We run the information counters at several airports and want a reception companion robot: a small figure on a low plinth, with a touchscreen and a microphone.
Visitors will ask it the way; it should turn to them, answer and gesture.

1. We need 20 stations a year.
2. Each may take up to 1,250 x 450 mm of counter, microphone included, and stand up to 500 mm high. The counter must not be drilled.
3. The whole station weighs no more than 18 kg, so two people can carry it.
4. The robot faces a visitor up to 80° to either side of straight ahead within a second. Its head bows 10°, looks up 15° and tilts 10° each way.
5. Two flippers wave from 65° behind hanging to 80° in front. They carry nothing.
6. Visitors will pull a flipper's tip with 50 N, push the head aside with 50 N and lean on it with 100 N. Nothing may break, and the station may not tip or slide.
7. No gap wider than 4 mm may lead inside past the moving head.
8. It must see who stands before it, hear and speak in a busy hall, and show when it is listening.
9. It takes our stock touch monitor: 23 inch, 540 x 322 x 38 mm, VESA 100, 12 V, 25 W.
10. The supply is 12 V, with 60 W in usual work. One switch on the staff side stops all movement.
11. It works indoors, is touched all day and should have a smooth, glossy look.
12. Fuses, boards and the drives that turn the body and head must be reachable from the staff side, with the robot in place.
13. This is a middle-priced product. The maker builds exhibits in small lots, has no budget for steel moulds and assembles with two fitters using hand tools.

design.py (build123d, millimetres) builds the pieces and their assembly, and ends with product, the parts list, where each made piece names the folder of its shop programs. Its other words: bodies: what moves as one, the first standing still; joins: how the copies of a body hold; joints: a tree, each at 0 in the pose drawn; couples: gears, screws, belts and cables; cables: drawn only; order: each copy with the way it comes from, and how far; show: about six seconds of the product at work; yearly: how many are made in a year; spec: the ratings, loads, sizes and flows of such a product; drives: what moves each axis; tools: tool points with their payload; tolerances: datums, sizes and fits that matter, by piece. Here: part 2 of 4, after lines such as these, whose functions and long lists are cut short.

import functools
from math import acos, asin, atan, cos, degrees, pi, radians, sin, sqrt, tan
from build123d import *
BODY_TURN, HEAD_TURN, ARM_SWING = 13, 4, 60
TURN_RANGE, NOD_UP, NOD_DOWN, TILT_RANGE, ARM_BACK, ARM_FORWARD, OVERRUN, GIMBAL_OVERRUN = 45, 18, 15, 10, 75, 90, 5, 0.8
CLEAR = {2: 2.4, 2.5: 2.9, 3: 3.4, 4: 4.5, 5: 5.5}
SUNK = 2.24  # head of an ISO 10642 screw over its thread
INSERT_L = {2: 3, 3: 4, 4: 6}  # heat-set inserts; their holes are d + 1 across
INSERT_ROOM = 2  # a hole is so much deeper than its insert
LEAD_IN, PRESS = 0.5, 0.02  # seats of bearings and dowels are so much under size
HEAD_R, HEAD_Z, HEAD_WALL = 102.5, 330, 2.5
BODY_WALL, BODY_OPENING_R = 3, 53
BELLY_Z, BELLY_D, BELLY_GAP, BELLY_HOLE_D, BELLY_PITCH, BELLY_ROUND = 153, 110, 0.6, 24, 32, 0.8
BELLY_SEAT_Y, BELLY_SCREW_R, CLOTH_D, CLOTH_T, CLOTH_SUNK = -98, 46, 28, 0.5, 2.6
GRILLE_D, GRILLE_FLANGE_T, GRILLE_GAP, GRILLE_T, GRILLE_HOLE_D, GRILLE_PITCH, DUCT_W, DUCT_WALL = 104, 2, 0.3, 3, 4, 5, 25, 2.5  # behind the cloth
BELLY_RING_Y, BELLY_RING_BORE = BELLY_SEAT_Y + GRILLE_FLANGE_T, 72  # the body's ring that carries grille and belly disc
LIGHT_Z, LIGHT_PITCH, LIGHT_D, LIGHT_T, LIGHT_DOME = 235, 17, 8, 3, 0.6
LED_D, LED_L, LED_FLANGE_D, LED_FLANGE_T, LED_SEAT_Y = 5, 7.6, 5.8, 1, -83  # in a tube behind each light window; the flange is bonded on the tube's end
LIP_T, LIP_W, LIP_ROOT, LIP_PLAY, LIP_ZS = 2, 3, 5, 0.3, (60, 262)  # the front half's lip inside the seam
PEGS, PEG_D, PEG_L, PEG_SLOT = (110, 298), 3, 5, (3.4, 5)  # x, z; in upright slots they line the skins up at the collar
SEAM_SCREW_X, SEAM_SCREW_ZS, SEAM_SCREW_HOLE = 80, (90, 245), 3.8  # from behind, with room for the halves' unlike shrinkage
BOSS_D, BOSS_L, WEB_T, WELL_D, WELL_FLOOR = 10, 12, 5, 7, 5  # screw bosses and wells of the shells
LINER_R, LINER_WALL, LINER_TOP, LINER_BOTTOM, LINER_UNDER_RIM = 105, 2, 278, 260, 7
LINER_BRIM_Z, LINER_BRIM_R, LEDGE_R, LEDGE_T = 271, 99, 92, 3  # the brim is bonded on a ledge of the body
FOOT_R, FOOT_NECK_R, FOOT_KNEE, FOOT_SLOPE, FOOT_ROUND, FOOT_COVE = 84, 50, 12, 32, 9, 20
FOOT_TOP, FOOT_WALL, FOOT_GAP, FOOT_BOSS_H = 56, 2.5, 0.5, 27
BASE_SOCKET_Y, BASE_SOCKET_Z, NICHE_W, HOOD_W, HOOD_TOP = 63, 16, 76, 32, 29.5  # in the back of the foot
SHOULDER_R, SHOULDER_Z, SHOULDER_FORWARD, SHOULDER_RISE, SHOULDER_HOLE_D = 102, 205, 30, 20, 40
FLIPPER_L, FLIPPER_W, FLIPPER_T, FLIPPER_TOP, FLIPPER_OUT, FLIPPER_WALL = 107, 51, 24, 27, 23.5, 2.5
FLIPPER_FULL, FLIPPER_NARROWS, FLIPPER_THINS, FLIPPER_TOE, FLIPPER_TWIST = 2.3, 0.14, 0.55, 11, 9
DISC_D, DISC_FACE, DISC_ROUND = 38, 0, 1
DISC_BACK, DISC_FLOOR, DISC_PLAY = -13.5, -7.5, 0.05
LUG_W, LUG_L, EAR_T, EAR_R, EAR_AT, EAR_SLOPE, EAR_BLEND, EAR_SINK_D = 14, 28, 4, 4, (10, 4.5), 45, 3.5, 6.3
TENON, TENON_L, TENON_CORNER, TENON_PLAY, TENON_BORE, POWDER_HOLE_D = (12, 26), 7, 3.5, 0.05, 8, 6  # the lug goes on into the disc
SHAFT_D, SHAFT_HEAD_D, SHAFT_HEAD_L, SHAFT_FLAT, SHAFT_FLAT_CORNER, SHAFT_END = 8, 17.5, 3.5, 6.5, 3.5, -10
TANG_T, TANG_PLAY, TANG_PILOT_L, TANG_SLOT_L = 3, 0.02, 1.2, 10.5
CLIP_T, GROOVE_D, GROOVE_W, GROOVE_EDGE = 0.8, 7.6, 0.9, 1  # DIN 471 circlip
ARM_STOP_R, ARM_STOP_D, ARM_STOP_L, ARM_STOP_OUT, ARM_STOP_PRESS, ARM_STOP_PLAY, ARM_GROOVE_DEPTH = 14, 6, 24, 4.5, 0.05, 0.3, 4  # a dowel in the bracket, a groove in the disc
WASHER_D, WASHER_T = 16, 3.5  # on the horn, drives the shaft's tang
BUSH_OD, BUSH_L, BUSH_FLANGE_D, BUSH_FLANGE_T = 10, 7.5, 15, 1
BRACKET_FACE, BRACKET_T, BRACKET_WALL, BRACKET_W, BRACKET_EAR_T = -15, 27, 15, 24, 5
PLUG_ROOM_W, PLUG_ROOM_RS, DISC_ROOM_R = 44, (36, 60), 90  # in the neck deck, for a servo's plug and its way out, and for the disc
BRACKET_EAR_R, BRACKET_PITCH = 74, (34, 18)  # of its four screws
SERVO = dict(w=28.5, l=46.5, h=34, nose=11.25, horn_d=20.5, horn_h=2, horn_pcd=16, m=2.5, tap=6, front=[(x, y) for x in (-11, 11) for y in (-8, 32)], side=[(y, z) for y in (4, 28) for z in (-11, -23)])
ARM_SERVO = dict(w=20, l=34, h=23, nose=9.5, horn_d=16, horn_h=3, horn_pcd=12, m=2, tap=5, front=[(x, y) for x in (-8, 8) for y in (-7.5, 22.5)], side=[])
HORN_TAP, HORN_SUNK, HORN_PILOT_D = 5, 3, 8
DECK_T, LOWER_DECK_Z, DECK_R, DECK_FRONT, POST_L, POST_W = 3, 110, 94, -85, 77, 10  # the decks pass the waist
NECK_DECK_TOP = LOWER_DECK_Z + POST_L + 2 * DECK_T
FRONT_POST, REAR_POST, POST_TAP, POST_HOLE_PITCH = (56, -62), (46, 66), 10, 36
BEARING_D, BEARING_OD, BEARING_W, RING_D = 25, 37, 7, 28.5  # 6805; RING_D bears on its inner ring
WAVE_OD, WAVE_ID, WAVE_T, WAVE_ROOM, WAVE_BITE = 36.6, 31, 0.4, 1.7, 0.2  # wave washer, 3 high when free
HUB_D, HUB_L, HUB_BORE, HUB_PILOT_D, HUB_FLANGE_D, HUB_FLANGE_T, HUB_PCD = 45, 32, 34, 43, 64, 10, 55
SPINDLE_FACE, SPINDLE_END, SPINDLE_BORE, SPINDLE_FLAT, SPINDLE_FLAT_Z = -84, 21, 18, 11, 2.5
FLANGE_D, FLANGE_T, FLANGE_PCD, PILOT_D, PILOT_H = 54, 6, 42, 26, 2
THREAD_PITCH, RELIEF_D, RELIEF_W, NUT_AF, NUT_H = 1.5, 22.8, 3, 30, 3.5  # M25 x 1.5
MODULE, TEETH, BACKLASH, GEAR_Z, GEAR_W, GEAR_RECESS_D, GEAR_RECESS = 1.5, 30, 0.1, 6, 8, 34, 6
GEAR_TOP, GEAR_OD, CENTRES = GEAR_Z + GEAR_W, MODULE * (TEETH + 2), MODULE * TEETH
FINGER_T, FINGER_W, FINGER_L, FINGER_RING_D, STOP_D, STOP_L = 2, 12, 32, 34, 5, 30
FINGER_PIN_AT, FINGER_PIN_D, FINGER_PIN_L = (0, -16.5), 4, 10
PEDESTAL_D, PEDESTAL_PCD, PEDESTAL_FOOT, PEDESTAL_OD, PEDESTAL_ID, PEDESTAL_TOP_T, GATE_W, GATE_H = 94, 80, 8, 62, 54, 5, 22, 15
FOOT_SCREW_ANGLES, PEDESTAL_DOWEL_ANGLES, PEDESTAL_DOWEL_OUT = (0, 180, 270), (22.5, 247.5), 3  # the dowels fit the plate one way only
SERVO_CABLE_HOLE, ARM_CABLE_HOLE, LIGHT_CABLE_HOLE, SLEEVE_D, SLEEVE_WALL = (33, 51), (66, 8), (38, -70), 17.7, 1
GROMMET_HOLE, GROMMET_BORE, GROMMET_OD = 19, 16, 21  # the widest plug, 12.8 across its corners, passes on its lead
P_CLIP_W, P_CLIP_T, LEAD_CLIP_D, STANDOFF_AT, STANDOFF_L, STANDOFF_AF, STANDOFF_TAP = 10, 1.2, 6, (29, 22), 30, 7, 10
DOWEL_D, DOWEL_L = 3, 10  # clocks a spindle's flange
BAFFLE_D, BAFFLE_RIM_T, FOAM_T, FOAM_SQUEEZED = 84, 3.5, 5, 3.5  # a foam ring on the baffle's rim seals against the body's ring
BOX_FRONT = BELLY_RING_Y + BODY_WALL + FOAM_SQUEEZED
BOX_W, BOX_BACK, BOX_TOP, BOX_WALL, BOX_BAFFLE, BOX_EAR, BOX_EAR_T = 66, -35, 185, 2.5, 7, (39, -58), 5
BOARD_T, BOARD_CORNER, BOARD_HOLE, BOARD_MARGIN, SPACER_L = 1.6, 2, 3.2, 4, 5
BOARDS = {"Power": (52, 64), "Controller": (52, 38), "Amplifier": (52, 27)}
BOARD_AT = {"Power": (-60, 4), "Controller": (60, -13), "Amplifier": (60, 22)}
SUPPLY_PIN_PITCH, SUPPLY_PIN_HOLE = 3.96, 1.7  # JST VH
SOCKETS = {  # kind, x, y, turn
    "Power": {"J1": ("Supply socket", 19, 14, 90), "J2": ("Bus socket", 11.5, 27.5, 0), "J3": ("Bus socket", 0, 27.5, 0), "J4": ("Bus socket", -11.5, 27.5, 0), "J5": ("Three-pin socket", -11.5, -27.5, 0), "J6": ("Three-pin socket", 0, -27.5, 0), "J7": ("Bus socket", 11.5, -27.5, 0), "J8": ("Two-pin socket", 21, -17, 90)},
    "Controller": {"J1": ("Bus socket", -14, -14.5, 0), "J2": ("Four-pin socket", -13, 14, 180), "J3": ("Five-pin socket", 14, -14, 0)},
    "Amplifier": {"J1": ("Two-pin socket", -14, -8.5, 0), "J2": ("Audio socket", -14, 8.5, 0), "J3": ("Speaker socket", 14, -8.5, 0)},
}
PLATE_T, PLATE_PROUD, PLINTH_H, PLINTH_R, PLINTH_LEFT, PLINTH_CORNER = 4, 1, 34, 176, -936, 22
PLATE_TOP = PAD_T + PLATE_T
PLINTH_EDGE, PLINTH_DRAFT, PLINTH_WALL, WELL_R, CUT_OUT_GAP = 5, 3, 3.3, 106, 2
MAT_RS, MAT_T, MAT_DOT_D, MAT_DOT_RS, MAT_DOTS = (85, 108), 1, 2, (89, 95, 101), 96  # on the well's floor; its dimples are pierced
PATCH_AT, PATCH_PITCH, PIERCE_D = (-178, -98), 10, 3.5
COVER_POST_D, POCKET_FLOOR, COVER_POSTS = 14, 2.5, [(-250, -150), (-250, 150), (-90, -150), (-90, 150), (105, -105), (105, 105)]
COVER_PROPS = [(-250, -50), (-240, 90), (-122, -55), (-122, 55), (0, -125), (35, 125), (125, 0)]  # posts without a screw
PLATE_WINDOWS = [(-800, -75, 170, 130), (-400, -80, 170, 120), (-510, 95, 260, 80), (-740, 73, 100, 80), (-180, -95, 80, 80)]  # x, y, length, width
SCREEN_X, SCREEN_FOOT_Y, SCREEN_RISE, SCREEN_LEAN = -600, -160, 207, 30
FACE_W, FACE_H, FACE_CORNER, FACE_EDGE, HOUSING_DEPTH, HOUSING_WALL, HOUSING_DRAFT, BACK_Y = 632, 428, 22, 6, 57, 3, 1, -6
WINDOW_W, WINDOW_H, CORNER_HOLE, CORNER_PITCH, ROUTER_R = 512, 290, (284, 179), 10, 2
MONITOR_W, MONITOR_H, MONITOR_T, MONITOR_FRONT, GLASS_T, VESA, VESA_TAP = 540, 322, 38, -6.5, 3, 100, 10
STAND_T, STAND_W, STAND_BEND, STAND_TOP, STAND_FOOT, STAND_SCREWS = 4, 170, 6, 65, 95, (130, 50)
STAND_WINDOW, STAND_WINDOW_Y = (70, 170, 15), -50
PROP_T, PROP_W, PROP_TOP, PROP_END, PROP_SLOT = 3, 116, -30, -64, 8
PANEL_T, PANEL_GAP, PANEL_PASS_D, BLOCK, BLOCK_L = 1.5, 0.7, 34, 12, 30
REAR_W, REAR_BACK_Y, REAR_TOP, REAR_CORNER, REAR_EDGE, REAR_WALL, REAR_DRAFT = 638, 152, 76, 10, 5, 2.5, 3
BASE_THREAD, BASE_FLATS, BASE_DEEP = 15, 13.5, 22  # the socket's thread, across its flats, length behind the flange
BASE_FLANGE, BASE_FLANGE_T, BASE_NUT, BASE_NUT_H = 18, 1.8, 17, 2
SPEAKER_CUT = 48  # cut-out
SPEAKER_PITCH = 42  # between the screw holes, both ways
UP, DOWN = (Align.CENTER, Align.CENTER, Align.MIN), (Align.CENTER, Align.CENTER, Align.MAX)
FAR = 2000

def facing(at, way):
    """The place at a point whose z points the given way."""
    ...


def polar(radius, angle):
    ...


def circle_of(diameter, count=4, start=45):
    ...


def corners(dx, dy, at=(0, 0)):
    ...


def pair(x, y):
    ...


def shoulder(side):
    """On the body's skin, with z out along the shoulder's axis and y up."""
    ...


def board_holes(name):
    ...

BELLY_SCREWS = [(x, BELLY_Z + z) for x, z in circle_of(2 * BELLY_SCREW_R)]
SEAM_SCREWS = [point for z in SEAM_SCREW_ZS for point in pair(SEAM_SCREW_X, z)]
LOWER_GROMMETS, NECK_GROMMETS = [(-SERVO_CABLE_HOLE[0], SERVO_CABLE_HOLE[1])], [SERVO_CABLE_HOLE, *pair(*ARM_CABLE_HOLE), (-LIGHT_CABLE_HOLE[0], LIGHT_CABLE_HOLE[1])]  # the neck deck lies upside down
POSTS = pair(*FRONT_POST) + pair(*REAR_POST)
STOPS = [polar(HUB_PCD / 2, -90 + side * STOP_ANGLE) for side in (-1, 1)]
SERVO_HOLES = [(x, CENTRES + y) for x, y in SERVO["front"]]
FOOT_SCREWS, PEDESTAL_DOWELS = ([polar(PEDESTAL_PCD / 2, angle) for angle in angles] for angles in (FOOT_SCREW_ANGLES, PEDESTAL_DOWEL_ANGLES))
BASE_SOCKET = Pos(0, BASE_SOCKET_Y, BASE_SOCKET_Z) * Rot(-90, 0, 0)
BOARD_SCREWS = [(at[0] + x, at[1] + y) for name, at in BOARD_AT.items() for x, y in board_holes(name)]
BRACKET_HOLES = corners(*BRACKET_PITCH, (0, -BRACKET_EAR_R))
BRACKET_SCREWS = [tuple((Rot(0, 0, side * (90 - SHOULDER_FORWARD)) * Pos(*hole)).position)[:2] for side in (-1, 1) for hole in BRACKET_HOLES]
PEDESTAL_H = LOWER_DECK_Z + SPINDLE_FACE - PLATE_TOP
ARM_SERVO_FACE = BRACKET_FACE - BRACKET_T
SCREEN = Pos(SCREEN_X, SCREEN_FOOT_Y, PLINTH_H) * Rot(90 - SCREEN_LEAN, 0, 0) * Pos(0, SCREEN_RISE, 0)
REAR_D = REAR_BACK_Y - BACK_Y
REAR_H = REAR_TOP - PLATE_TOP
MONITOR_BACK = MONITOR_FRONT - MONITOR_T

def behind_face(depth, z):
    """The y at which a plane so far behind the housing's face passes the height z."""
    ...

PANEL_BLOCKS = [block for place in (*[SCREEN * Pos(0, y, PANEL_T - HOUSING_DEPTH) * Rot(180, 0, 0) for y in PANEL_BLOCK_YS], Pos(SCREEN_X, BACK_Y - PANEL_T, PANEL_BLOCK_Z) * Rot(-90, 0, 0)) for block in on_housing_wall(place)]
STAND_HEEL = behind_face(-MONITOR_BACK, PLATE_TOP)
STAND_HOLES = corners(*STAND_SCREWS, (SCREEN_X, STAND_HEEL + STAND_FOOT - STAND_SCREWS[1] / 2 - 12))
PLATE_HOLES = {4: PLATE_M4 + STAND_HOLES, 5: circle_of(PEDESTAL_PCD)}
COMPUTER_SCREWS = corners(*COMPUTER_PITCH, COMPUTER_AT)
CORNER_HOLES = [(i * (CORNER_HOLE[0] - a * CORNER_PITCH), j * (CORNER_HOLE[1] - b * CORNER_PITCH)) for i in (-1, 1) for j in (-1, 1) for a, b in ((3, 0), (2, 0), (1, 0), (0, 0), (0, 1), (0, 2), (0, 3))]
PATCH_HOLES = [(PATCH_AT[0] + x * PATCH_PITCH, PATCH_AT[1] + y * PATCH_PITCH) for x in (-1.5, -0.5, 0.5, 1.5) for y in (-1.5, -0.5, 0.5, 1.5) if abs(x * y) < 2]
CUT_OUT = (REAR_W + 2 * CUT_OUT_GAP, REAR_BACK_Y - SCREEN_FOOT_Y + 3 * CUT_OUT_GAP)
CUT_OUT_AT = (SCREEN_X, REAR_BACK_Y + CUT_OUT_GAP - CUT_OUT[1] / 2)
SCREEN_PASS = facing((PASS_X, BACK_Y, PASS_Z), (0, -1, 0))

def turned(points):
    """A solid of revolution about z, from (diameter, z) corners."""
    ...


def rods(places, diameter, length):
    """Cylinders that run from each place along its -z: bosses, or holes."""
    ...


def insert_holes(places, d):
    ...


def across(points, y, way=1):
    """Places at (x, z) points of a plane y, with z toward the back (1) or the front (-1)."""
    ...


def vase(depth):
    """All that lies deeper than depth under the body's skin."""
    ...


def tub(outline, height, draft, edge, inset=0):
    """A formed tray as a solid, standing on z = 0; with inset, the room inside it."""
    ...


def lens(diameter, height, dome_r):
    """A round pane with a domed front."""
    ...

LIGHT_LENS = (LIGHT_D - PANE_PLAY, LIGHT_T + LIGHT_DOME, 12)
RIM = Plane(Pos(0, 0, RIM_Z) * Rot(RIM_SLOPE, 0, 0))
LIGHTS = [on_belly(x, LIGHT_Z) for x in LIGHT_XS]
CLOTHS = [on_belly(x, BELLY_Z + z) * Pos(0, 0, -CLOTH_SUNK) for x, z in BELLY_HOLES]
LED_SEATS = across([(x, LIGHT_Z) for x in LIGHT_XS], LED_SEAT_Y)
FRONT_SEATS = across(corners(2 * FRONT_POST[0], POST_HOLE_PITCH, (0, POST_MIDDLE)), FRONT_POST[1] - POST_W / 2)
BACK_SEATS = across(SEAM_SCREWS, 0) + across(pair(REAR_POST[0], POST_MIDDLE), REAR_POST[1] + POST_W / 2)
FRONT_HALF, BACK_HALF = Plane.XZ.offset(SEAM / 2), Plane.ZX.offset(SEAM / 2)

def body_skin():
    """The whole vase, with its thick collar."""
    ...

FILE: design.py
def make_body():
    """The vase's front half, up to the seam down its sides. It is screwed to the front posts from inside."""
    belly = across([(0, BELLY_Z)], BELLY_RING_Y)[0]
    with BuildPart() as fittings:
        add(rods(FRONT_SEATS, BOSS_D + 1, HEAD_R) + rods(across(SEAM_SCREWS, 0), BOSS_D, BOSS_L))
        with Locations(*[Plane((x, -BOSS_L / 2, z), x_dir=(0, 1, 0), z_dir=(x, 0, 0)) for x, z in SEAM_SCREWS]):  # webs to the wall
            Box(BOSS_L - 2, WEB_T, 40, align=UP)
        add(rods([belly * Pos(0, 0, BODY_WALL)], BELLY_D + 7, 40))  # the ring behind the belly disc
        add(rods(LED_SEATS, LIGHT_D + 4, 30))  # a tube for each light
        add(vase(1), mode=Mode.INTERSECT)
    with BuildPart() as lip:
        for depth, width in ((1, LIP_ROOT - 1), (BODY_WALL + LIP_PLAY, LIP_ROOT + LIP_W)):
            with BuildPart():
                with Locations((0, -LIP_ROOT, LIP_ZS[0])):
                    Box(FAR, width, LIP_ZS[1] - LIP_ZS[0], align=(Align.CENTER, Align.MIN, Align.MIN))
                add(vase(depth), mode=Mode.INTERSECT)
        add(vase(BODY_WALL + LIP_PLAY + LIP_T), mode=Mode.SUBTRACT)
    with BuildPart() as body:
        add(body_skin())
        split(bisect_by=FRONT_HALF)
        add([fittings.part, *lip.solids()])
        add(rods(across(pair(*PEGS), PEG_L), PEG_D, PEG_L + 1))
        add(rods([belly], BELLY_D + 2 * BELLY_GAP, 40), mode=Mode.SUBTRACT)
        add(rods([belly * Pos(0, 0, 10)], BELLY_RING_BORE, 20), mode=Mode.SUBTRACT)
        add(rods(across(BELLY_SCREWS, BELLY_RING_Y + BODY_WALL), CLEAR[3], BODY_WALL), mode=Mode.SUBTRACT)
        add(rods([shoulder(side) * Pos(0, 0, 10) for side in (-1, 1)], SHOULDER_HOLE_D, 20), mode=Mode.SUBTRACT)
        add(rods([light * Pos(0, 0, 2) for light in LIGHTS], LIGHT_D, LIGHT_T + 2) + rods(LED_SEATS, LED_D + 0.2, 30), mode=Mode.SUBTRACT)
        add(insert_holes(across(SEAM_SCREWS, 0), 3) + rods(FRONT_SEATS, 3 + 1, INSERT_L[3] + 2 * INSERT_ROOM), mode=Mode.SUBTRACT)
    return body.part


def make_body_back():
    """Comes off where the robot stands, by six screws in wells, and lays the frame open. The wells are"""
    seats = [seat * Rot(180, 0, 0) for seat in BACK_SEATS]
    with BuildPart() as bosses:
        add(rods(seats, BOSS_D + 1, HEAD_R))
        add(vase(1), mode=Mode.INTERSECT)
    with BuildPart() as back:
        add(body_skin())
        split(bisect_by=BACK_HALF)
        add(bosses.part)
        add(rods([seat * Pos(0, 0, -WELL_FLOOR) for seat in seats], WELL_D, HEAD_R), mode=Mode.SUBTRACT)
        add(rods(seats, SEAM_SCREW_HOLE, WELL_FLOOR), mode=Mode.SUBTRACT)
        with BuildSketch(Plane.XZ):
            with Locations(*pair(*PEGS)):
                SlotOverall(*PEG_SLOT[::-1], rotation=90)
        extrude(amount=-PEG_L - 1, mode=Mode.SUBTRACT)
    return back.part


def make_belly_disc():
    with BuildPart() as bosses:
        add(rods(across(BELLY_SCREWS, BELLY_SEAT_Y), 8, 30))
        add(vase(1), mode=Mode.INTERSECT)
    with BuildPart() as disc:
        add(rods(across([(0, BELLY_Z)], BELLY_SEAT_Y + 5), BELLY_D, 40))
        add(vase(0), mode=Mode.INTERSECT)
        add(vase(BODY_WALL), mode=Mode.SUBTRACT)
        add(bosses.part)
        add(rods([cloth * Pos(0, 0, 5) for cloth in CLOTHS], BELLY_HOLE_D, 10), mode=Mode.SUBTRACT)
        add(rods(CLOTHS, CLOTH_D + 0.6, 5), mode=Mode.SUBTRACT)  # flat seats for the cloth
        add(insert_holes(across(BELLY_SCREWS, BELLY_SEAT_Y), 3), mode=Mode.SUBTRACT)
        fillet(disc.faces().sort_by(SortBy.AREA)[-1].edges(), BELLY_ROUND)
    return disc.part


def make_speaker_cloth():
    with BuildPart() as cloth:
        Cylinder(CLOTH_D / 2, CLOTH_T, align=DOWN)
    return cloth.part


GRILLE_HOLES = [(0, 0), *circle_of(2 * GRILLE_PITCH, 6, 0), *circle_of(4 * GRILLE_PITCH, 6, 0), *circle_of(2 * sqrt(3) * GRILLE_PITCH, 6, 30)]


def belly_cross(width, depth):
    """A cross that takes in the five holes, from the body's ring to so deep under the skin."""
    with BuildPart(mode=Mode.PRIVATE) as cross:
        with BuildSketch(Plane.XZ.offset(-BELLY_RING_Y)):
            with Locations((0, BELLY_Z)):
                for angle in (0, 90):
                    SlotCenterToCenter(2 * BELLY_PITCH, width, rotation=angle)
        extrude(amount=40)
        add(vase(depth), mode=Mode.INTERSECT)
    return cross.part


def make_speaker_grille():
    """Ducts the sound to the five holes, and backs each cloth against a finger. The belly screws clamp its flange"""
    pads = [cloth * Pos(0, 0, -CLOTH_T) for cloth in CLOTHS]
    with BuildPart() as grille:
        with BuildSketch(Plane.XZ.offset(-BELLY_RING_Y)):
            with Locations((0, BELLY_Z)):
                Circle(GRILLE_D / 2)
            with Locations(*BELLY_SCREWS):
                Circle(CLEAR[3] / 2, mode=Mode.SUBTRACT)
        extrude(amount=GRILLE_FLANGE_T)
        add(belly_cross(DUCT_W + 2 * DUCT_WALL, BODY_WALL + GRILLE_GAP))
        add(rods(pads, CLOTH_D - 1, 2))
        add(belly_cross(DUCT_W, BODY_WALL + GRILLE_GAP + GRILLE_T), mode=Mode.SUBTRACT)
        add(rods([pad * Pos(*hole) for pad in pads for hole in GRILLE_HOLES], GRILLE_HOLE_D, GRILLE_T + 2), mode=Mode.SUBTRACT)
    return grille.part


def make_light_window():
    return lens(*LIGHT_LENS)


def make_collar_liner():
    """Half of a black band that closes round the head. Over the driven travel its lip stays above the edge of the head's opening; with the head forced onto its stops the gap is up to 3, so no finger gets under that edge"""
    with BuildPart() as dip:  # in the middle, the lip dips with the collar
        with Locations((0, 0, LINER_BRIM_Z)):
            Cylinder(LINER_R, LINER_R, align=UP)
        split(bisect_by=RIM.offset(-LINER_UNDER_RIM))
    with BuildPart() as liner:
        with Locations((0, 0, HEAD_Z)):
            Sphere(LINER_R + LINER_WALL)
        split(bisect_by=Plane.XY.offset(LINER_TOP), keep=Keep.BOTTOM)
        split(bisect_by=Plane.XY.offset(LINER_BOTTOM))
        with Locations((0, 0, LINER_BRIM_Z)):
            Cylinder(LINER_BRIM_R, LINER_WALL, align=DOWN)
        add(dip.part, mode=Mode.SUBTRACT)
        with Locations((0, 0, HEAD_Z)):
            Sphere(LINER_R, mode=Mode.SUBTRACT)
        split(bisect_by=FRONT_HALF)
    return liner.part


def foot_body(depth):
    """The foot, or all that lies deeper than depth under its skin."""
    wide, neck = FOOT_R - depth, FOOT_NECK_R - depth
    knee = FOOT_KNEE - depth * tan(radians(45 - FOOT_SLOPE / 2))
    with BuildPart(mode=Mode.PRIVATE) as part:
        with BuildSketch(Plane.YZ) as section:
            Polygon((0, PLATE_TOP), (wide, PLATE_TOP), (wide, knee), (neck, knee + (wide - neck) * tan(radians(FOOT_SLOPE))), (neck, FOOT_TOP), (0, FOOT_TOP), align=None)
            toe, cove = section.vertices().sort_by(Axis.Y)[2:4]
            fillet(toe, FOOT_ROUND - depth)
            fillet(section.vertices().sort_by_distance(cove)[0], FOOT_COVE + depth)
        revolve(axis=Axis.Z)
        with Locations((0, BASE_SOCKET_Y - depth, PLATE_TOP)):  # a hood over the base socket and a niche for its plug and a hand
            Box(HOOD_W - 2 * depth, BASE_SOCKET_Y / 2, HOOD_TOP - PLATE_TOP - depth, align=(Align.CENTER, Align.MAX, Align.MIN))
            Box(NICHE_W + 2 * depth, FOOT_R, HOOD_TOP, align=(Align.CENTER, Align.MIN, Align.MIN), mode=Mode.SUBTRACT)
    return part.part


FOOT_SEATS = [Pos(x, y, PLATE_TOP + PEDESTAL_FOOT) * Rot(180, 0, 0) for x, y in FOOT_SCREWS]


def make_foot():
    """Screwed to the pedestal, so that it comes off the plinth with the robot."""
    with BuildPart() as bosses:
        add(rods(FOOT_SEATS, BOSS_D + 1, FOOT_BOSS_H))
        with Locations(*[Pos(seat.position) * Rot(0, 0, angle) for seat, angle in zip(FOOT_SEATS, FOOT_SCREW_ANGLES)]):  # webs to the wall
            Box(22, WEB_T, FOOT_BOSS_H, align=(Align.MIN, Align.CENTER, Align.MIN))
        add(foot_body(1), mode=Mode.INTERSECT)
    with BuildPart() as foot:
        add(foot_body(0))
        add(foot_body(FOOT_WALL), mode=Mode.SUBTRACT)
        split(bisect_by=Plane.XY.offset(PLATE_TOP + FOOT_GAP))
        add(bosses.part)
        add(insert_holes(FOOT_SEATS, 4), mode=Mode.SUBTRACT)
        with BuildSketch(Plane(BASE_SOCKET)):  # its flats keep the socket from turning
            Circle(BASE_THREAD / 2 + 0.2)
            Rectangle(BASE_FLATS + 0.4, BASE_FLANGE, mode=Mode.INTERSECT)
        extrude(amount=-FOOT_WALL, mode=Mode.SUBTRACT)
    return foot.part


# ---------------------------------------------------------------- flippers and shoulders

EARS = [facing((side * LUG_W / 2, *EAR_AT), (side, 0, 0)) for side in (-1, 1)]
EAR_INSIDE = LUG_W / 2 + TENON_PLAY
EAR_BACK, EAR_APEX = EAR_AT[0] + EAR_R, EAR_AT[1] + EAR_R * tan(radians(45 + EAR_SLOPE / 2))
EAR_FOOT = EAR_BACK - EAR_APEX / tan(radians(EAR_SLOPE))


def flipper_body(wall):
    """A flat egg that hangs along -y and thins toward its tip; with wall, the room inside it."""
    sections = []
    for k in range(21):
        s = -cos(pi * (k + 0.12) / 20.24)
        full = (1 - abs(s) ** FLIPPER_FULL) ** (1 / FLIPPER_FULL)
        y = FLIPPER_TOP - FLIPPER_L / 2 - s * (FLIPPER_L / 2 - 2 * wall)
        width, thickness = FLIPPER_W / 2 * (1 - FLIPPER_NARROWS * s) - wall, FLIPPER_T / 2 * (1 - FLIPPER_THINS * s) - wall
        sections.append(Wire([Edge.make_ellipse(full * thickness, full * width, Plane((0, y, 0), x_dir=(0, 0, -1), z_dir=(0, -1, 0)))]))
    return Rot(0, 0, -ARM_SWING) * Pos(0, 0, FLIPPER_OUT) * Rot(FLIPPER_TOE, -FLIPPER_TWIST, 0) * Solid.make_loft(sections)


@functools.cache
def make_flipper_left():
    """The lug runs on through the hollow to the outer wall, and its tenon bears in the disc; the screws only keep it there."""
    with BuildPart() as room:
        add(flipper_body(FLIPPER_WALL))
        with BuildSketch(Plane.XY.offset(DISC_FACE)):
            RectangleRounded(LUG_W, LUG_L, 1.5)
        extrude(amount=FLIPPER_OUT + FLIPPER_T, mode=Mode.SUBTRACT)
    with BuildPart() as flipper:
        add(flipper_body(0))
        with BuildSketch(Plane.XY.offset(DISC_FACE)):
            RectangleRounded(LUG_W, LUG_L, 1.5)
        extrude(amount=FLIPPER_OUT - 3)
        with BuildSketch(Plane.XY.offset(DISC_FACE)):
            RectangleRounded(*TENON, TENON_CORNER)
        extrude(amount=-TENON_L)
        chamfer(flipper.faces().filter_by(Plane.XY).sort_by()[0].edges(), 0.4)
        add(room.part, mode=Mode.SUBTRACT)
        add(rods(EARS[:1], 4, LUG_W), mode=Mode.SUBTRACT)
        with Locations((0, 0, DISC_FACE - TENON_L)):  # takes the disc screw's head and lets the powder out
            Cylinder(TENON_BORE / 2, TENON_L + FLIPPER_OUT + POWDER_HOLE_D / 2 + 1, align=UP, mode=Mode.SUBTRACT)
        with Locations((0, 0, FLIPPER_OUT)):
            Cylinder(POWDER_HOLE_D / 2, LUG_W + 1, rotation=(0, 90, 0), mode=Mode.SUBTRACT)
    return flipper.part


def make_flipper_right():
    with BuildPart() as flipper:
        add(mirror(make_flipper_left(), Plane.YZ, mode=Mode.PRIVATE))
    return flipper.part


def shaft_head(play=0):
    """The section of the shaft's head, whose one flat clocks the disc."""
    with BuildSketch(mode=Mode.PRIVATE) as head:
        Circle(SHAFT_HEAD_D / 2 + play)
        with Locations((0, -SHAFT_FLAT - play)):
            Rectangle(SHAFT_HEAD_D, SHAFT_HEAD_D, align=(Align.CENTER, Align.MAX), mode=Mode.SUBTRACT)
        fillet(head.vertices().group_by(Axis.Y)[0], SHAFT_FLAT_CORNER + play)
    return head.sketch


def tenon_pocket():
    with BuildSketch(mode=Mode.PRIVATE) as pocket:
        RectangleRounded(*[side + 2 * TENON_PLAY for side in TENON], TENON_CORNER + TENON_PLAY)
    return pocket.sketch


def stop_groove():
    """The way of the bracket's stop dowel in the left disc."""
    with BuildSketch(mode=Mode.PRIVATE) as groove:
        SlotArc(Edge.make_circle(ARM_STOP_R, start_angle=90 - ARM_BACK - ARM_SWING - OVERRUN, end_angle=90 + ARM_FORWARD - ARM_SWING + OVERRUN), ARM_STOP_D + 2 * ARM_STOP_PLAY)
    return groove.sketch


@functools.cache
def make_shoulder_disc_left():
    """Clamped on the shaft's head by an M4 screw. A forced flipper turns the servo back until the groove's end meets the stop dowel."""
    with BuildPart() as disc:
        with BuildSketch(Plane.XY.offset(DISC_BACK)):
            Circle(DISC_D / 2)
            Circle(CLEAR[4] / 2, mode=Mode.SUBTRACT)
        extrude(amount=DISC_FACE - DISC_BACK)
        fillet(disc.faces().sort_by()[-1].outer_wire().edges(), DISC_ROUND)
        with BuildSketch(Plane.YZ.offset(EAR_INSIDE), Plane.YZ.offset(-EAR_INSIDE - EAR_T)) as ear:
            Polygon((EAR_FOOT - EAR_BLEND, DISC_FACE - 1), (EAR_BACK, DISC_FACE - 1), (EAR_BACK, EAR_APEX), (EAR_FOOT, DISC_FACE), (EAR_FOOT - EAR_BLEND, DISC_FACE), align=None)
            fillet(ear.vertices().sort_by_distance((EAR_FOOT, DISC_FACE, 0))[0], EAR_BLEND)
            fillet(ear.vertices().sort_by(Axis.Y)[-1], EAR_R)
        extrude(amount=EAR_T)
        with Locations(*[ear * Pos(0, 0, TENON_PLAY + EAR_T) for ear in EARS]):
            CounterSinkHole(CLEAR[3] / 2, EAR_SINK_D / 2, EAR_T, 90)
        for outline, z, depth in ((tenon_pocket(), DISC_FACE, DISC_FLOOR - DISC_FACE), (shaft_head(DISC_PLAY), DISC_BACK, SHAFT_END - DISC_BACK), (stop_groove(), DISC_BACK, ARM_GROOVE_DEPTH)):
            with BuildSketch(Plane.XY.offset(z)):
                add(outline)
            extrude(amount=depth, mode=Mode.SUBTRACT)
    return disc.part


def make_shoulder_disc_right():
    with BuildPart() as disc:
        add(mirror(make_shoulder_disc_left(), Plane.YZ, mode=Mode.PRIVATE))
    return disc.part


BUSH_SEATS = [Pos(0, 0, BRACKET_FACE), Pos(0, 0, BRACKET_FACE - BRACKET_WALL) * Rot(180, 0, 0)]
ARM_HORN_TOP, GROOVE_TOP = ARM_SERVO_FACE + ARM_SERVO["horn_h"], BRACKET_FACE - BRACKET_WALL - BUSH_FLANGE_T - 0.1
SHAFT_HEEL, TANG_ROOT, SHAFT_COLLAR, JOURNAL_D = ARM_HORN_TOP - TANG_PILOT_L, GROOVE_TOP - GROOVE_W - GROOVE_EDGE, SHAFT_END - SHAFT_HEAD_L, SHAFT_D - 0.03
SHAFT_PROFILE = [(JOURNAL_D - 0.6, SHAFT_HEEL), (JOURNAL_D, SHAFT_HEEL + 0.3), (JOURNAL_D, SHAFT_COLLAR), (SHAFT_HEAD_D, SHAFT_COLLAR)]
HEAD_PROFILE = [(SHAFT_HEAD_D - 2 * LEAD_IN, SHAFT_END), (SHAFT_HEAD_D, SHAFT_END - LEAD_IN)]
SHAFT_TAP, WASHER_HOLE = 10, 2.2
ARM_STOP, ARM_STOP_HOLE_L = Pos(0, ARM_STOP_R, BRACKET_FACE), ARM_STOP_L - ARM_STOP_OUT + 1


def make_shoulder_shaft():
    """Head and circlip keep a visitor's push and pull off the servo. The tang's end centres the horn"""
    with BuildPart() as shaft:
        add(turned([(0, SHAFT_HEEL), *SHAFT_PROFILE, *HEAD_PROFILE[::-1], (0, SHAFT_END)]))
        with BuildSketch(Plane.XY.offset(SHAFT_COLLAR)):
            Rectangle(2 * SHAFT_HEAD_D, SHAFT_HEAD_D, align=(Align.CENTER, Align.MAX))
            add(shaft_head(), mode=Mode.SUBTRACT)
        extrude(amount=SHAFT_HEAD_L, mode=Mode.SUBTRACT)
        add(turned([(GROOVE_D, GROOVE_TOP), (SHAFT_D, GROOVE_TOP), (SHAFT_D, GROOVE_TOP - GROOVE_W), (GROOVE_D, GROOVE_TOP - GROOVE_W)]), mode=Mode.SUBTRACT)
        with Locations(*[(x, 0, TANG_ROOT) for x in (-TANG_T / 2 - 2, TANG_T / 2 + 2)]):
            Box(4, SHAFT_D, SHAFT_D, align=DOWN, mode=Mode.SUBTRACT)
        add(rods([Pos(0, 0, SHAFT_END)], 4, SHAFT_TAP), mode=Mode.SUBTRACT)
    return shaft.part


def tang_slot():
    with BuildSketch(mode=Mode.PRIVATE) as slot:
        SlotOverall(TANG_SLOT_L, TANG_T + TANG_PLAY, rotation=90)
    return slot.sketch


def make_drive_washer():
    """Its slot is a close slide on the tang, with a third of a degree of play. It is screwed to the horn while a shaft stands in both"""
    with BuildPart() as washer:
        with BuildSketch():
            Circle(WASHER_D / 2)
            add(tang_slot(), mode=Mode.SUBTRACT)
            with Locations(*circle_of(ARM_SERVO["horn_pcd"])):
                Circle(WASHER_HOLE / 2, mode=Mode.SUBTRACT)
        extrude(amount=WASHER_T)
    return washer.part


BRACKET_FOOT = Rot(SHOULDER_RISE - 90, 0, 0) * Pos(0, SHOULDER_R, NECK_DECK_TOP - SHOULDER_Z)  # the deck's top, under the body's axis
BRACKET_SEAT = ARM_SERVO_FACE + 15.5  # of the servo's screws


def make_shoulder_bracket():
    """Holds servo and bushes in line, in a notch of the neck deck"""
    with BuildPart() as bracket:
        with BuildSketch(Plane.XY.offset(BRACKET_FACE)):
            with Locations((0, ARM_SERVO["l"] / 2 - ARM_SERVO["nose"])):
                RectangleRounded(BRACKET_W, ARM_SERVO["l"] + 4, 4)
        extrude(amount=-BRACKET_T)
        with BuildSketch(Plane(BRACKET_FOOT)):
            with Locations((0, -BRACKET_EAR_R)):
                RectangleRounded(*[pitch + 9 for pitch in BRACKET_PITCH], 4)
            with Locations(*BRACKET_HOLES):
                Circle(CLEAR[3] / 2, mode=Mode.SUBTRACT)
        extrude(amount=BRACKET_EAR_T)
        with Locations((0, 0, ARM_SERVO_FACE)):
            Box(ARM_SERVO["w"] + 1, 2 * ARM_SERVO["l"], 5, align=DOWN, mode=Mode.SUBTRACT)
        add(rods([Pos(0, 0, BRACKET_FACE)], BUSH_OD, BRACKET_T), mode=Mode.SUBTRACT)
        add(rods([Pos(0, 0, BRACKET_FACE - BRACKET_WALL)], WASHER_D + 1, BRACKET_T), mode=Mode.SUBTRACT)
        add(rods([ARM_STOP], ARM_STOP_D - ARM_STOP_PRESS, ARM_STOP_HOLE_L), mode=Mode.SUBTRACT)
        add(rods([Pos(x, y, BRACKET_FACE) for x, y in ARM_SERVO["front"]], CLEAR[2], BRACKET_T), mode=Mode.SUBTRACT)
        add(rods([Pos(x, y, BRACKET_SEAT + 12) for x, y in ARM_SERVO["front"]], 4.6, 12), mode=Mode.SUBTRACT)
    return bracket.part


# ---------------------------------------------------------------- turning units and frame

HUB_END = DECK_T - HUB_L
THREAD_FROM = GEAR_TOP + 1
SPINDLE_PROFILE = [(BEARING_D - 2, SPINDLE_END), (BEARING_D, SPINDLE_END - 1), (BEARING_D, HUB_END), (RING_D, HUB_END), (RING_D, SPINDLE_FACE + FLANGE_T + 1), (RING_D + 2, SPINDLE_FACE + FLANGE_T), (FLANGE_D, SPINDLE_FACE + FLANGE_T), (FLANGE_D, SPINDLE_FACE)]
PILOT_PROFILE = [(PILOT_D - 1.05, SPINDLE_FACE - PILOT_H), (PILOT_D - 0.05, SPINDLE_FACE - PILOT_H + LEAD_IN), (PILOT_D - 0.05, SPINDLE_FACE)]


def make_spindle():
    with BuildPart() as spindle:
        add(turned([(SPINDLE_BORE, SPINDLE_END), *SPINDLE_PROFILE, *PILOT_PROFILE[::-1], (SPINDLE_BORE, SPINDLE_FACE - PILOT_H)]))
        add(turned([(RELIEF_D, THREAD_FROM), (RING_D, THREAD_FROM), (RING_D, THREAD_FROM - RELIEF_W), (RELIEF_D, THREAD_FROM - RELIEF_W)]), mode=Mode.SUBTRACT)
        with Locations((0, -SPINDLE_FLAT, SPINDLE_FLAT_Z)):  # drives the gear
            Box(BEARING_D, 5, BEARING_D, align=(Align.CENTER, Align.MAX, Align.MIN), mode=Mode.SUBTRACT)
        with Locations(*circle_of(FLANGE_PCD)):
            Hole(4 / 2)
        with Locations((FLANGE_PCD / 2, 0)):
            Hole((DOWEL_D - PRESS) / 2)
    return spindle.part


def seat_profile(face, way, diameter, depth):
    """A bearing's seat in the hub, from its mouth inward."""
    return [(BEARING_OD + 2 * LEAD_IN, face), (diameter, face + way * LEAD_IN), (diameter, face + way * depth), (HUB_BORE, face + way * depth)]


# One bearing is pressed in and carries the weight. The other's outer ring slides, and a wave washer under it
# preloads the pair with 65 N, whatever the lengths of hub and spacer; the nut's force stays in the inner rings.
FIXED_SEAT, SLIDING_SEAT = seat_profile(HUB_END, 1, BEARING_OD - PRESS, BEARING_W), seat_profile(DECK_T, -1, BEARING_OD + PRESS, BEARING_W + WAVE_ROOM)
HUB_PILOT = [(HUB_PILOT_D - 1.2, DECK_T), (HUB_PILOT_D - 0.2, DECK_T - LEAD_IN), (HUB_PILOT_D - 0.2, 0), (HUB_FLANGE_D, 0)]
HUB_BARREL = [(HUB_D - 1, HUB_END), (HUB_D, HUB_END + LEAD_IN), (HUB_D, -HUB_FLANGE_T), (HUB_FLANGE_D, -HUB_FLANGE_T)]


def make_hub():
    with BuildPart() as hub:
        add(turned([*HUB_PILOT, *HUB_BARREL[::-1], *FIXED_SEAT, *SLIDING_SEAT[::-1]]))
        with Locations(*circle_of(HUB_PCD)):
            Hole(4 / 2)
        with Locations(*STOPS):
            Hole((STOP_D - PRESS) / 2)
    return hub.part


SPACER_BORE, SPACER_LONG = BEARING_D + 0.2, HUB_L - 2 * BEARING_W


def make_bearing_spacer():
    with BuildPart() as spacer:
        Cylinder(RING_D / 2, SPACER_LONG, align=UP)
        Hole(SPACER_BORE / 2)
    return spacer.part


def involute_teeth():
    """Spur teeth of 20 degrees, the first on +x."""
    pitch_r, root_r = MODULE * TEETH / 2, MODULE * (TEETH / 2 - 1.25)
    base_r = pitch_r * cos(radians(20))
    involute = lambda r: tan(acos(min(base_r / r, 1))) - acos(min(base_r / r, 1))
    half = lambda r: degrees((pi * MODULE / 2 - BACKLASH) / (2 * pitch_r) + involute(pitch_r) - involute(r))
    radii = [base_r + (GEAR_OD / 2 - base_r) * k / 4 for k in range(5)]
    with BuildSketch(Plane.XY.offset(GEAR_Z), mode=Mode.PRIVATE) as teeth:
        with BuildLine():
            for angle in range(0, 360, 360 // TEETH):
                for side in (-1, 1):
                    Line(polar(root_r, angle + side * (half(base_r) + 0.3)), polar(base_r, angle + side * half(base_r)))
                    Spline(*[polar(r, angle + side * half(r)) for r in radii])
                ThreePointArc(*[polar(GEAR_OD / 2, angle + side * half(GEAR_OD / 2)) for side in (-1, 0, 1)])
                ThreePointArc(*[polar(root_r, angle + 180 / TEETH + side * (180 / TEETH - half(base_r) - 0.3)) for side in (-1, 0, 1)])
        make_face()
    return teeth.sketch

def d_hole(play):
    """The spindle's section at its flat."""
    with BuildSketch(mode=Mode.PRIVATE) as hole:
        Circle((BEARING_D + play) / 2)
        with Locations((0, -SPINDLE_FLAT - play / 2)):
            Rectangle(BEARING_D, 5, align=(Align.CENTER, Align.MAX), mode=Mode.SUBTRACT)
    return hole.sketch


GEAR_PLAY = 0.08


def make_spindle_gear():
    with BuildPart() as gear:
        extrude(involute_teeth(), amount=GEAR_W, dir=(0, 0, 1))
        add(rods([Pos(0, 0, GEAR_Z)], RING_D, GEAR_Z - DECK_T))
        extrude(d_hole(GEAR_PLAY), amount=GEAR_TOP, mode=Mode.SUBTRACT)
        add(rods([Pos(*FINGER_PIN_AT, GEAR_TOP)], FINGER_PIN_D - PRESS, GEAR_W), mode=Mode.SUBTRACT)
    return gear.part


SERVO_GEAR_HUB = [(HORN_PILOT_D - 0.65, 0.5), (HORN_PILOT_D - 0.05, 0.8), (HORN_PILOT_D - 0.05, SERVO["horn_h"]), (SERVO["horn_d"], SERVO["horn_h"]), (SERVO["horn_d"], GEAR_Z)]


def make_servo_gear():
    """Of brass, so that the four screws keep it clamped to the horn."""
    with BuildPart() as gear:
        extrude(involute_teeth(), amount=GEAR_W, dir=(0, 0, 1))
        add(turned([(0, SERVO_GEAR_HUB[0][1]), *SERVO_GEAR_HUB, (0, GEAR_Z)]))
        add(rods([Pos(0, 0, GEAR_TOP)], GEAR_RECESS_D, GEAR_RECESS), mode=Mode.SUBTRACT)
        with Locations(*circle_of(SERVO["horn_pcd"])):
            Hole(CLEAR[2] / 2)
    return gear.part


def make_stop_finger():
    """Pinned to the spindle gear; it swings between the two stop dowels."""
    with BuildPart() as finger:
        with BuildSketch() as outline:
            Circle(FINGER_RING_D / 2)
            Rectangle(FINGER_W, FINGER_L, align=(Align.CENTER, Align.MAX))
            fillet(outline.vertices().filter_by(lambda v: v.Y < -1), 1.5)
            Circle((BEARING_D + 0.3) / 2, mode=Mode.SUBTRACT)
            with Locations(FINGER_PIN_AT):
                Circle((FINGER_PIN_D + 0.3) / 2, mode=Mode.SUBTRACT)
        extrude(amount=FINGER_T)
    return finger.part


PEDESTAL_OUTSIDE = [(PEDESTAL_OD - 1, PEDESTAL_H), (PEDESTAL_OD, PEDESTAL_H - LEAD_IN), (PEDESTAL_OD, PEDESTAL_FOOT), (PEDESTAL_D, PEDESTAL_FOOT)]
PEDESTAL_ROOF = PEDESTAL_H - PEDESTAL_TOP_T


def make_pedestal():
    with BuildPart() as pedestal:
        add(turned([*PEDESTAL_OUTSIDE, (PEDESTAL_D, 0), (PEDESTAL_ID, 0), (PEDESTAL_ID, PEDESTAL_ROOF), (PILOT_D, PEDESTAL_ROOF), (PILOT_D, PEDESTAL_H - LEAD_IN), (PILOT_D + 1, PEDESTAL_H)]))
        Box(GATE_W, PEDESTAL_D, GATE_H, align=(Align.CENTER, Align.MIN, Align.MIN), mode=Mode.SUBTRACT)  # way for the leads from the base socket
        with Locations(*circle_of(PEDESTAL_PCD)):
            Hole(5 / 2)
        with Locations(*circle_of(FLANGE_PCD)):
            Hole(CLEAR[4] / 2)
        with Locations((FLANGE_PCD / 2, 0)):
            Hole((DOWEL_D + 0.3) / 2)
        with Locations(*PEDESTAL_DOWELS):
            Hole((DOWEL_D - PRESS) / 2)
        with Locations(*[Pos(x, y) * Rot(180, 0, 0) for x, y in FOOT_SCREWS]):
            CounterSinkHole(CLEAR[4] / 2, 4 * SUNK / 2, PEDESTAL_FOOT, 90)
    return pedestal.part


def deck(taps, grommets, holes=()):
    """Both decks take hub, stops, servo and posts."""
    with BuildSketch(mode=Mode.PRIVATE) as outline:
        Circle(DECK_R)
        split(bisect_by=Plane.XZ.offset(-DECK_FRONT), keep=Keep.BOTTOM)
        Circle(HUB_PILOT_D / 2, mode=Mode.SUBTRACT)
        for points, diameter in (([(0, CENTRES)], SERVO["horn_d"] + 1), ([*circle_of(HUB_PCD), *POSTS, *holes], CLEAR[4]), (STOPS, CLEAR[STOP_D]), (SERVO_HOLES, CLEAR[2.5]), (grommets, GROMMET_HOLE), (taps, 3)):
            with Locations(*points):
                Circle(diameter / 2, mode=Mode.SUBTRACT)
    return outline.sketch


LOWER_DECK_TAPS, NECK_DECK_TAPS = BOARD_SCREWS + pair(*BOX_EAR), BRACKET_SCREWS


def make_lower_deck():
    with BuildPart() as part:
        with BuildSketch():
            add(deck(LOWER_DECK_TAPS, LOWER_GROMMETS, pair(*STANDOFF_AT)))
            with Locations(*pair(BOARD_AT["Power"][0], BOARD_AT["Power"][1] + 2), (0, BOX_EAR[1])):  # for air and weight
                Circle(15, mode=Mode.SUBTRACT)
        extrude(amount=DECK_T)
    return part.part


def make_neck_deck():
    with BuildPart() as part:
        with BuildSketch():
            add(deck(NECK_DECK_TAPS, NECK_GROMMETS))
            inner, outer = PLUG_ROOM_RS
            with Locations(*[Rot(0, 0, side * (90 - SHOULDER_FORWARD)) * Pos(0, -inner) for side in (-1, 1)]):  # notches for the shoulder drives
                Rectangle(BRACKET_W + 1, DECK_R, align=(Align.CENTER, Align.MAX), mode=Mode.SUBTRACT)
                RectangleRounded(PLUG_ROOM_W, outer - inner, 4, align=(Align.CENTER, Align.MAX), mode=Mode.SUBTRACT)
                with Locations((0, inner - DISC_ROOM_R)):
                    Rectangle(DECK_R, DECK_R, align=(Align.CENTER, Align.MAX), mode=Mode.SUBTRACT)
        extrude(amount=DECK_T)
    return part.part


POST_HOLES, POST_THREAD = across([(0, (POST_L + side * POST_HOLE_PITCH) / 2) for side in (-1, 1)], POST_W / 2), across([(0, POST_L / 2)], POST_W / 2)


def make_frame_post():
    """In front, two screws pass through it into the body; behind, the body's back is screwed to it."""
    with BuildPart() as post:
        Box(POST_W, POST_W, POST_L, align=UP)
        add(rods([Pos(0, 0, POST_L), Rot(180, 0, 0)], 4, POST_TAP), mode=Mode.SUBTRACT)
        add(rods(POST_HOLES, CLEAR[3], POST_W) + rods(POST_THREAD, 3, POST_W), mode=Mode.SUBTRACT)
    return post.part


SLEEVE_ENDS = (SPINDLE_FACE - PILOT_H - 1, SPINDLE_END + 1)


def make_cable_sleeve():
    """Lines a spindle's bore, where the cables twist."""
    with BuildPart() as sleeve:
        with BuildSketch(Plane.XY.offset(SLEEVE_ENDS[0])):
            Circle(SLEEVE_D / 2)
            Circle(SLEEVE_D / 2 - SLEEVE_WALL, mode=Mode.SUBTRACT)
        extrude(amount=SLEEVE_ENDS[1] - SLEEVE_ENDS[0])
    return sleeve.part


SPEAKER = Pos(0, BOX_FRONT, BELLY_Z) * Rot(90, 0, 0)
SPEAKER_SCREWS = [SPEAKER * Pos(x, y) for x, y in corners(SPEAKER_PITCH, SPEAKER_PITCH)]
BOX_CABLE = (20, 140)  # x, z


def make_speaker_box():
    floor = LOWER_DECK_Z + DECK_T
    with BuildPart() as box:
        with BuildSketch(Plane.XY.offset(floor)):
            with Locations((0, BOX_BACK)):
                Rectangle(BOX_W, BOX_BACK - BOX_FRONT - BAFFLE_RIM_T, align=(Align.CENTER, Align.MAX))
        extrude(amount=BOX_TOP - floor)
        fillet(box.edges().filter_by(Axis.Z).group_by(Axis.Y)[-1], 4)
        add(rods([SPEAKER], BAFFLE_D, BAFFLE_RIM_T))
        with BuildSketch(Plane.XY.offset(floor)):
            with Locations((0, BOX_EAR[1])):
                RectangleRounded(2 * BOX_EAR[0] + 10, 24, 4)
            with Locations(*pair(*BOX_EAR)):
                Circle(CLEAR[3] / 2, mode=Mode.SUBTRACT)
        extrude(amount=BOX_EAR_T)
        with BuildSketch(Plane.XY.offset(floor + BOX_WALL)):
            with Locations((0, (BOX_FRONT + BOX_BAFFLE + BOX_BACK - BOX_WALL) / 2)):
                RectangleRounded(BOX_W - 2 * BOX_WALL, BOX_BACK - BOX_WALL - BOX_FRONT - BOX_BAFFLE, 1.5)
        extrude(amount=BOX_TOP - floor - 2 * BOX_WALL, mode=Mode.SUBTRACT)
        add(rods([SPEAKER], SPEAKER_CUT, BOX_BAFFLE) + insert_holes(SPEAKER_SCREWS, 3) + rods(across([BOX_CABLE], BOX_BACK), 4, BOX_WALL), mode=Mode.SUBTRACT)
    return box.part


def make_speaker_gasket():
    """At its free thickness."""
    with BuildPart() as gasket:
        Cylinder(BAFFLE_D / 2, FOAM_T, align=UP)
        Hole(BELLY_RING_BORE / 2)
    return gasket.part


def board(name):
    with BuildPart() as part:
        with BuildSketch():
            RectangleRounded(*BOARDS[name], BOARD_CORNER)
            with Locations(*board_holes(name)):
                Circle(BOARD_HOLE / 2, mode=Mode.SUBTRACT)
        extrude(amount=BOARD_T)
    return part.part


def make_power_board():
    with BuildPart() as part:
        add(board("Power"))
        with Locations(SOCKETS["Power"]["J1"][1:3]):
            with GridLocations(0, SUPPLY_PIN_PITCH, 1, 2):
                Hole(SUPPLY_PIN_HOLE / 2)
    return part.part


def make_controller_board():
    return board("Controller")


def make_amplifier_board():
    return board("Amplifier")


# ---------------------------------------------------------------- plinth and screen

def plinth_outline(inset):
    radius = PLINTH_R - inset
    with BuildSketch(mode=Mode.PRIVATE) as outline:
        with BuildLine():
            Polyline((0, radius), (PLINTH_LEFT + inset, radius), (PLINTH_LEFT + inset, -radius), (0, -radius))
            ThreePointArc((0, -radius), (radius, 0), (0, radius))
        make_face()
        fillet(outline.vertices().group_by(Axis.X)[0], PLINTH_CORNER - inset)
    return outline.sketch


def face_outline(inset):
    """The screen housing's outline at its greatest depth."""
    grow = HOUSING_DRAW * tan(radians(HOUSING_DRAFT)) - inset
    with BuildSketch(mode=Mode.PRIVATE) as outline:
        RectangleRounded(FACE_W + 2 * grow, FACE_H + 2 * grow, FACE_CORNER + grow)
    return outline.sketch


def rear_outline(inset):
    with BuildSketch(mode=Mode.PRIVATE) as outline:
        RectangleRounded(REAR_W - 2 * inset, REAR_D - 2 * inset, REAR_CORNER - inset)
    return outline.sketch


HOUSING_DRAW = -(SCREEN.inverse() * Pos(SCREEN_X, BACK_Y, PLATE_TOP)).position.Z
PLINTH_TUB = (plinth_outline, PLINTH_H - PLATE_TOP, PLINTH_DRAFT, PLINTH_EDGE)
HOUSING_TUB = (face_outline, HOUSING_DRAW, HOUSING_DRAFT, FACE_EDGE)
REAR_TUB = (rear_outline, REAR_H, REAR_DRAFT, REAR_EDGE)
KNEE_Z = PLINTH_H + (BACK_Y - behind_face(HOUSING_DEPTH, PLINTH_H)) / tan(radians(SCREEN_LEAN))


def make_base_plate():
    with BuildPart() as plate:
        with BuildSketch():
            add(plinth_outline(-PLATE_PROUD))
            for x, y, length, width in PLATE_WINDOWS:
                with Locations((x, y)):
                    RectangleRounded(length, width, 15, mode=Mode.SUBTRACT)
            for points, diameter in ((COMPUTER_SCREWS, 3), (PEDESTAL_DOWELS, CLEAR[DOWEL_D])):
                with Locations(*points):
                    Circle(diameter / 2, mode=Mode.SUBTRACT)
        extrude(amount=PLATE_T)
        for d, points in PLATE_HOLES.items():
            with Locations(*[Pos(x, y) * Rot(180, 0, 0) for x, y in points]):
                CounterSinkHole(CLEAR[d] / 2, d * SUNK / 2, PLATE_T, 90)
    return plate.part


def make_well_mat():
    """Stuck on the plate round the foot."""
    with BuildPart() as mat:
        with BuildSketch():
            Circle(MAT_RS[1])
            Circle(MAT_RS[0], mode=Mode.SUBTRACT)
            with Locations(*[dot for row, radius in enumerate(MAT_DOT_RS) for dot in circle_of(2 * radius, MAT_DOTS, 180 * row / MAT_DOTS)]):
                Circle(MAT_DOT_D / 2, mode=Mode.SUBTRACT)
        extrude(amount=MAT_T)
    return mat.part


WELL_CHAMFER, CUT_OUT_CHAMFER, POCKET_D = 2, 1.5, COVER_POST_D + 0.2
COVER_POST_L = PLINTH_H - PLATE_TOP - POCKET_FLOOR


def make_plinth_cover():
    top = PLINTH_H - PLATE_TOP
    with BuildPart() as cover:
        add(tub(*PLINTH_TUB))
        add(tub(*PLINTH_TUB, PLINTH_WALL), mode=Mode.SUBTRACT)
        with BuildSketch(Plane.XY.offset(top)):
            with Locations(CUT_OUT_AT):
                RectangleRounded(*CUT_OUT, REAR_CORNER + CUT_OUT_GAP)
        extrude(amount=-top, mode=Mode.SUBTRACT)
        chamfer(cover.faces().sort_by(Axis.Z)[-1].inner_wires().edges(), CUT_OUT_CHAMFER)
        with Locations((0, 0, top)):
            CounterSinkHole(WELL_R - WELL_CHAMFER, WELL_R, top, 90)
        with Locations(*PATCH_HOLES):
            Hole(PIERCE_D / 2)
        add(rods([Pos(x, y, COVER_POST_L) for x, y in COVER_POSTS + COVER_PROPS], POCKET_D, COVER_POST_L), mode=Mode.SUBTRACT)  # pockets that place the posts
    return cover.part


def make_cover_post():
    """Bonded in a pocket of the plinth cover; six take an insert, the others only prop it"""
    with BuildPart() as part:
        Cylinder(COVER_POST_D / 2, COVER_POST_L, align=DOWN)
        Hole(5 / 2)
    return part.part


# The blocks are first screwed to the base plate, the back panel or under a lid knob, and then bonded to their shell,
# which is clamped to them while the adhesive sets. So each meets its screw, whatever the formed wall's thickness.

def make_fixing_block():
    """Bonded inside a formed shell"""
    with BuildPart() as block:
        Box(BLOCK, BLOCK_L, BLOCK, align=DOWN)
        Hole(5 / 2)
    return block.part


BEVELLED_SECTION = [(0, -BLOCK / 2), (0, BLOCK / 2), (-BLOCK, BLOCK / 2 - BLOCK * tan(radians(PLINTH_DRAFT))), (-BLOCK, -BLOCK / 2)]  # z, x


def make_bevelled_block():
    """One side has the draft of the plinth cover and the rear box"""
    with BuildPart() as block:
        with BuildSketch(Plane.ZX):
            Polygon(*BEVELLED_SECTION, align=None)
        extrude(amount=BLOCK_L / 2, both=True)
        Hole(5 / 2)
    return block.part


def in_screen(y, z):
    """A point of the side view, as y and z of the screen housing."""
    point = (SCREEN.inverse() * Pos(SCREEN_X, y, z)).position
    return point.Y, point.Z


HOUSING_TRIM = [in_screen(SCREEN_FOOT_Y - 20, PLATE_TOP), in_screen(BACK_Y, PLATE_TOP), in_screen(BACK_Y, KNEE_Z), (FACE_H, -HOUSING_DEPTH)]


def make_screen_housing():
    with BuildPart() as housing:
        with Locations((0, 0, -HOUSING_DRAW)):
            add(tub(*HOUSING_TUB))
            add(tub(*HOUSING_TUB, HOUSING_WALL), mode=Mode.SUBTRACT)
        with BuildSketch(Plane.YZ):  # trimmed to stand on the plate, with an upright back below the knee
            Polygon(*HOUSING_TRIM, (FACE_H, 10), (HOUSING_TRIM[0][0], 10), align=None)
        extrude(amount=FACE_W, both=True, mode=Mode.INTERSECT)
        with BuildSketch():
            RectangleRounded(WINDOW_W, WINDOW_H, ROUTER_R)
            with Locations(*CORNER_HOLES):
                Circle(PIERCE_D / 2)
        extrude(amount=-HOUSING_WALL, mode=Mode.SUBTRACT)
    return housing.part


PANEL_W = FACE_W - 2 * (HOUSING_WALL + PANEL_GAP) + 2 * HOUSING_DEPTH * tan(radians(HOUSING_DRAFT))
PANEL_TOP = FACE_H / 2 + (PANEL_W - FACE_W) / 2
PANEL_CORNER = FACE_CORNER + (PANEL_W - FACE_W) / 2


def bent_strip(points, thickness, radius):
    """The section, in y and z, of a sheet whose outer face follows three points that turn to the left."""
    a, b, c = (Vector(*p) for p in points)
    first, second = ((q - p).normalized().rotate(Axis.Z, 90) for p, q in ((a, b), (b, c)))
    inner = b + (first + second) * (thickness / (1 + first.dot(second)))
    with BuildSketch(Plane.YZ, mode=Mode.PRIVATE) as section:
        with BuildLine():
            FilletPolyline(a, b, c, radius=radius + thickness)
            Line(c, c + second * thickness)
            FilletPolyline(c + second * thickness, inner, a + first * thickness, radius=radius)
            Line(a + first * thickness, a)
        make_face()
    return section.sketch


def side_view(place):
    return place.position.Y, place.position.Z


PANEL_LINE = [side_view(SCREEN * Pos(0, PANEL_TOP, PANEL_T - HOUSING_DEPTH)), (BACK_Y - PANEL_T, KNEE_Z + PANEL_T * tan(radians(SCREEN_LEAN / 2))), (BACK_Y - PANEL_T, PLATE_TOP + 1)]
STAND_LINE = [side_view(SCREEN * Pos(0, STAND_TOP, MONITOR_BACK)), (STAND_HEEL, PLATE_TOP), (STAND_HEEL + STAND_FOOT, PLATE_TOP)]
MIDDLE = Pos(-SCREEN_X, 0, 0)  # from the station to a piece that is drawn about the screen's middle


def make_back_panel():
    """Closes the screen housing behind"""
    with BuildPart() as panel:
        extrude(bent_strip(PANEL_LINE, PANEL_T, PANEL_T), amount=PANEL_W / 2, both=True)
        top = Axis((0, 0, 0), Plane(SCREEN).y_dir)
        fillet(panel.edges().filter_by(Axis((0, 0, 0), Plane(SCREEN).z_dir)).group_by(top)[-1], PANEL_CORNER)
        add(rods([MIDDLE * block * Pos(0, 0, PANEL_T) for block in PANEL_BLOCKS], CLEAR[4], PANEL_T), mode=Mode.SUBTRACT)
        add(rods([MIDDLE * SCREEN_PASS * Pos(0, 0, 5)], PANEL_PASS_D, 10), mode=Mode.SUBTRACT)
    return panel.part


def make_screen_stand():
    """Carries the touchscreen by its VESA 100 holes"""
    with BuildPart() as stand:
        extrude(bent_strip(STAND_LINE, STAND_T, STAND_BEND), amount=STAND_W / 2, both=True)
        with BuildSketch(Plane(MIDDLE * SCREEN).offset(MONITOR_BACK)):
            with Locations(*corners(VESA, VESA)):
                Circle(CLEAR[4] / 2)
            with Locations((0, STAND_WINDOW_Y)):
                RectangleRounded(*STAND_WINDOW)
        extrude(amount=-STAND_T, mode=Mode.SUBTRACT)
        add(rods([MIDDLE * Pos(x, y, PLATE_TOP + STAND_T) for x, y in STAND_HOLES], 4, STAND_T), mode=Mode.SUBTRACT)
    return stand.part


PROP_FACE = MONITOR_BACK - STAND_T
PROP_KNEE = side_view(SCREEN * Pos(0, PROP_END, PROP_FACE))
PROP_LINE = [side_view(SCREEN * Pos(0, PROP_TOP, PROP_FACE)), PROP_KNEE, (PROP_KNEE[0], PLATE_TOP + STAND_T)]


def make_screen_prop():
    """Fitted once the housing is on: the glass is pushed against the gasket, the prop set down on the stand's foot, and its slots clamped"""
    with BuildPart() as prop:
        extrude(bent_strip(PROP_LINE, PROP_T, PROP_T), amount=PROP_W / 2, both=True)
        with BuildSketch(Plane(MIDDLE * SCREEN).offset(PROP_FACE)):
            with Locations(*pair(VESA / 2, -VESA / 2)):
                SlotOverall(PROP_SLOT, CLEAR[4], rotation=90)
        extrude(amount=-PROP_T, mode=Mode.SUBTRACT)
    return prop.part


LID_SUNK = 1
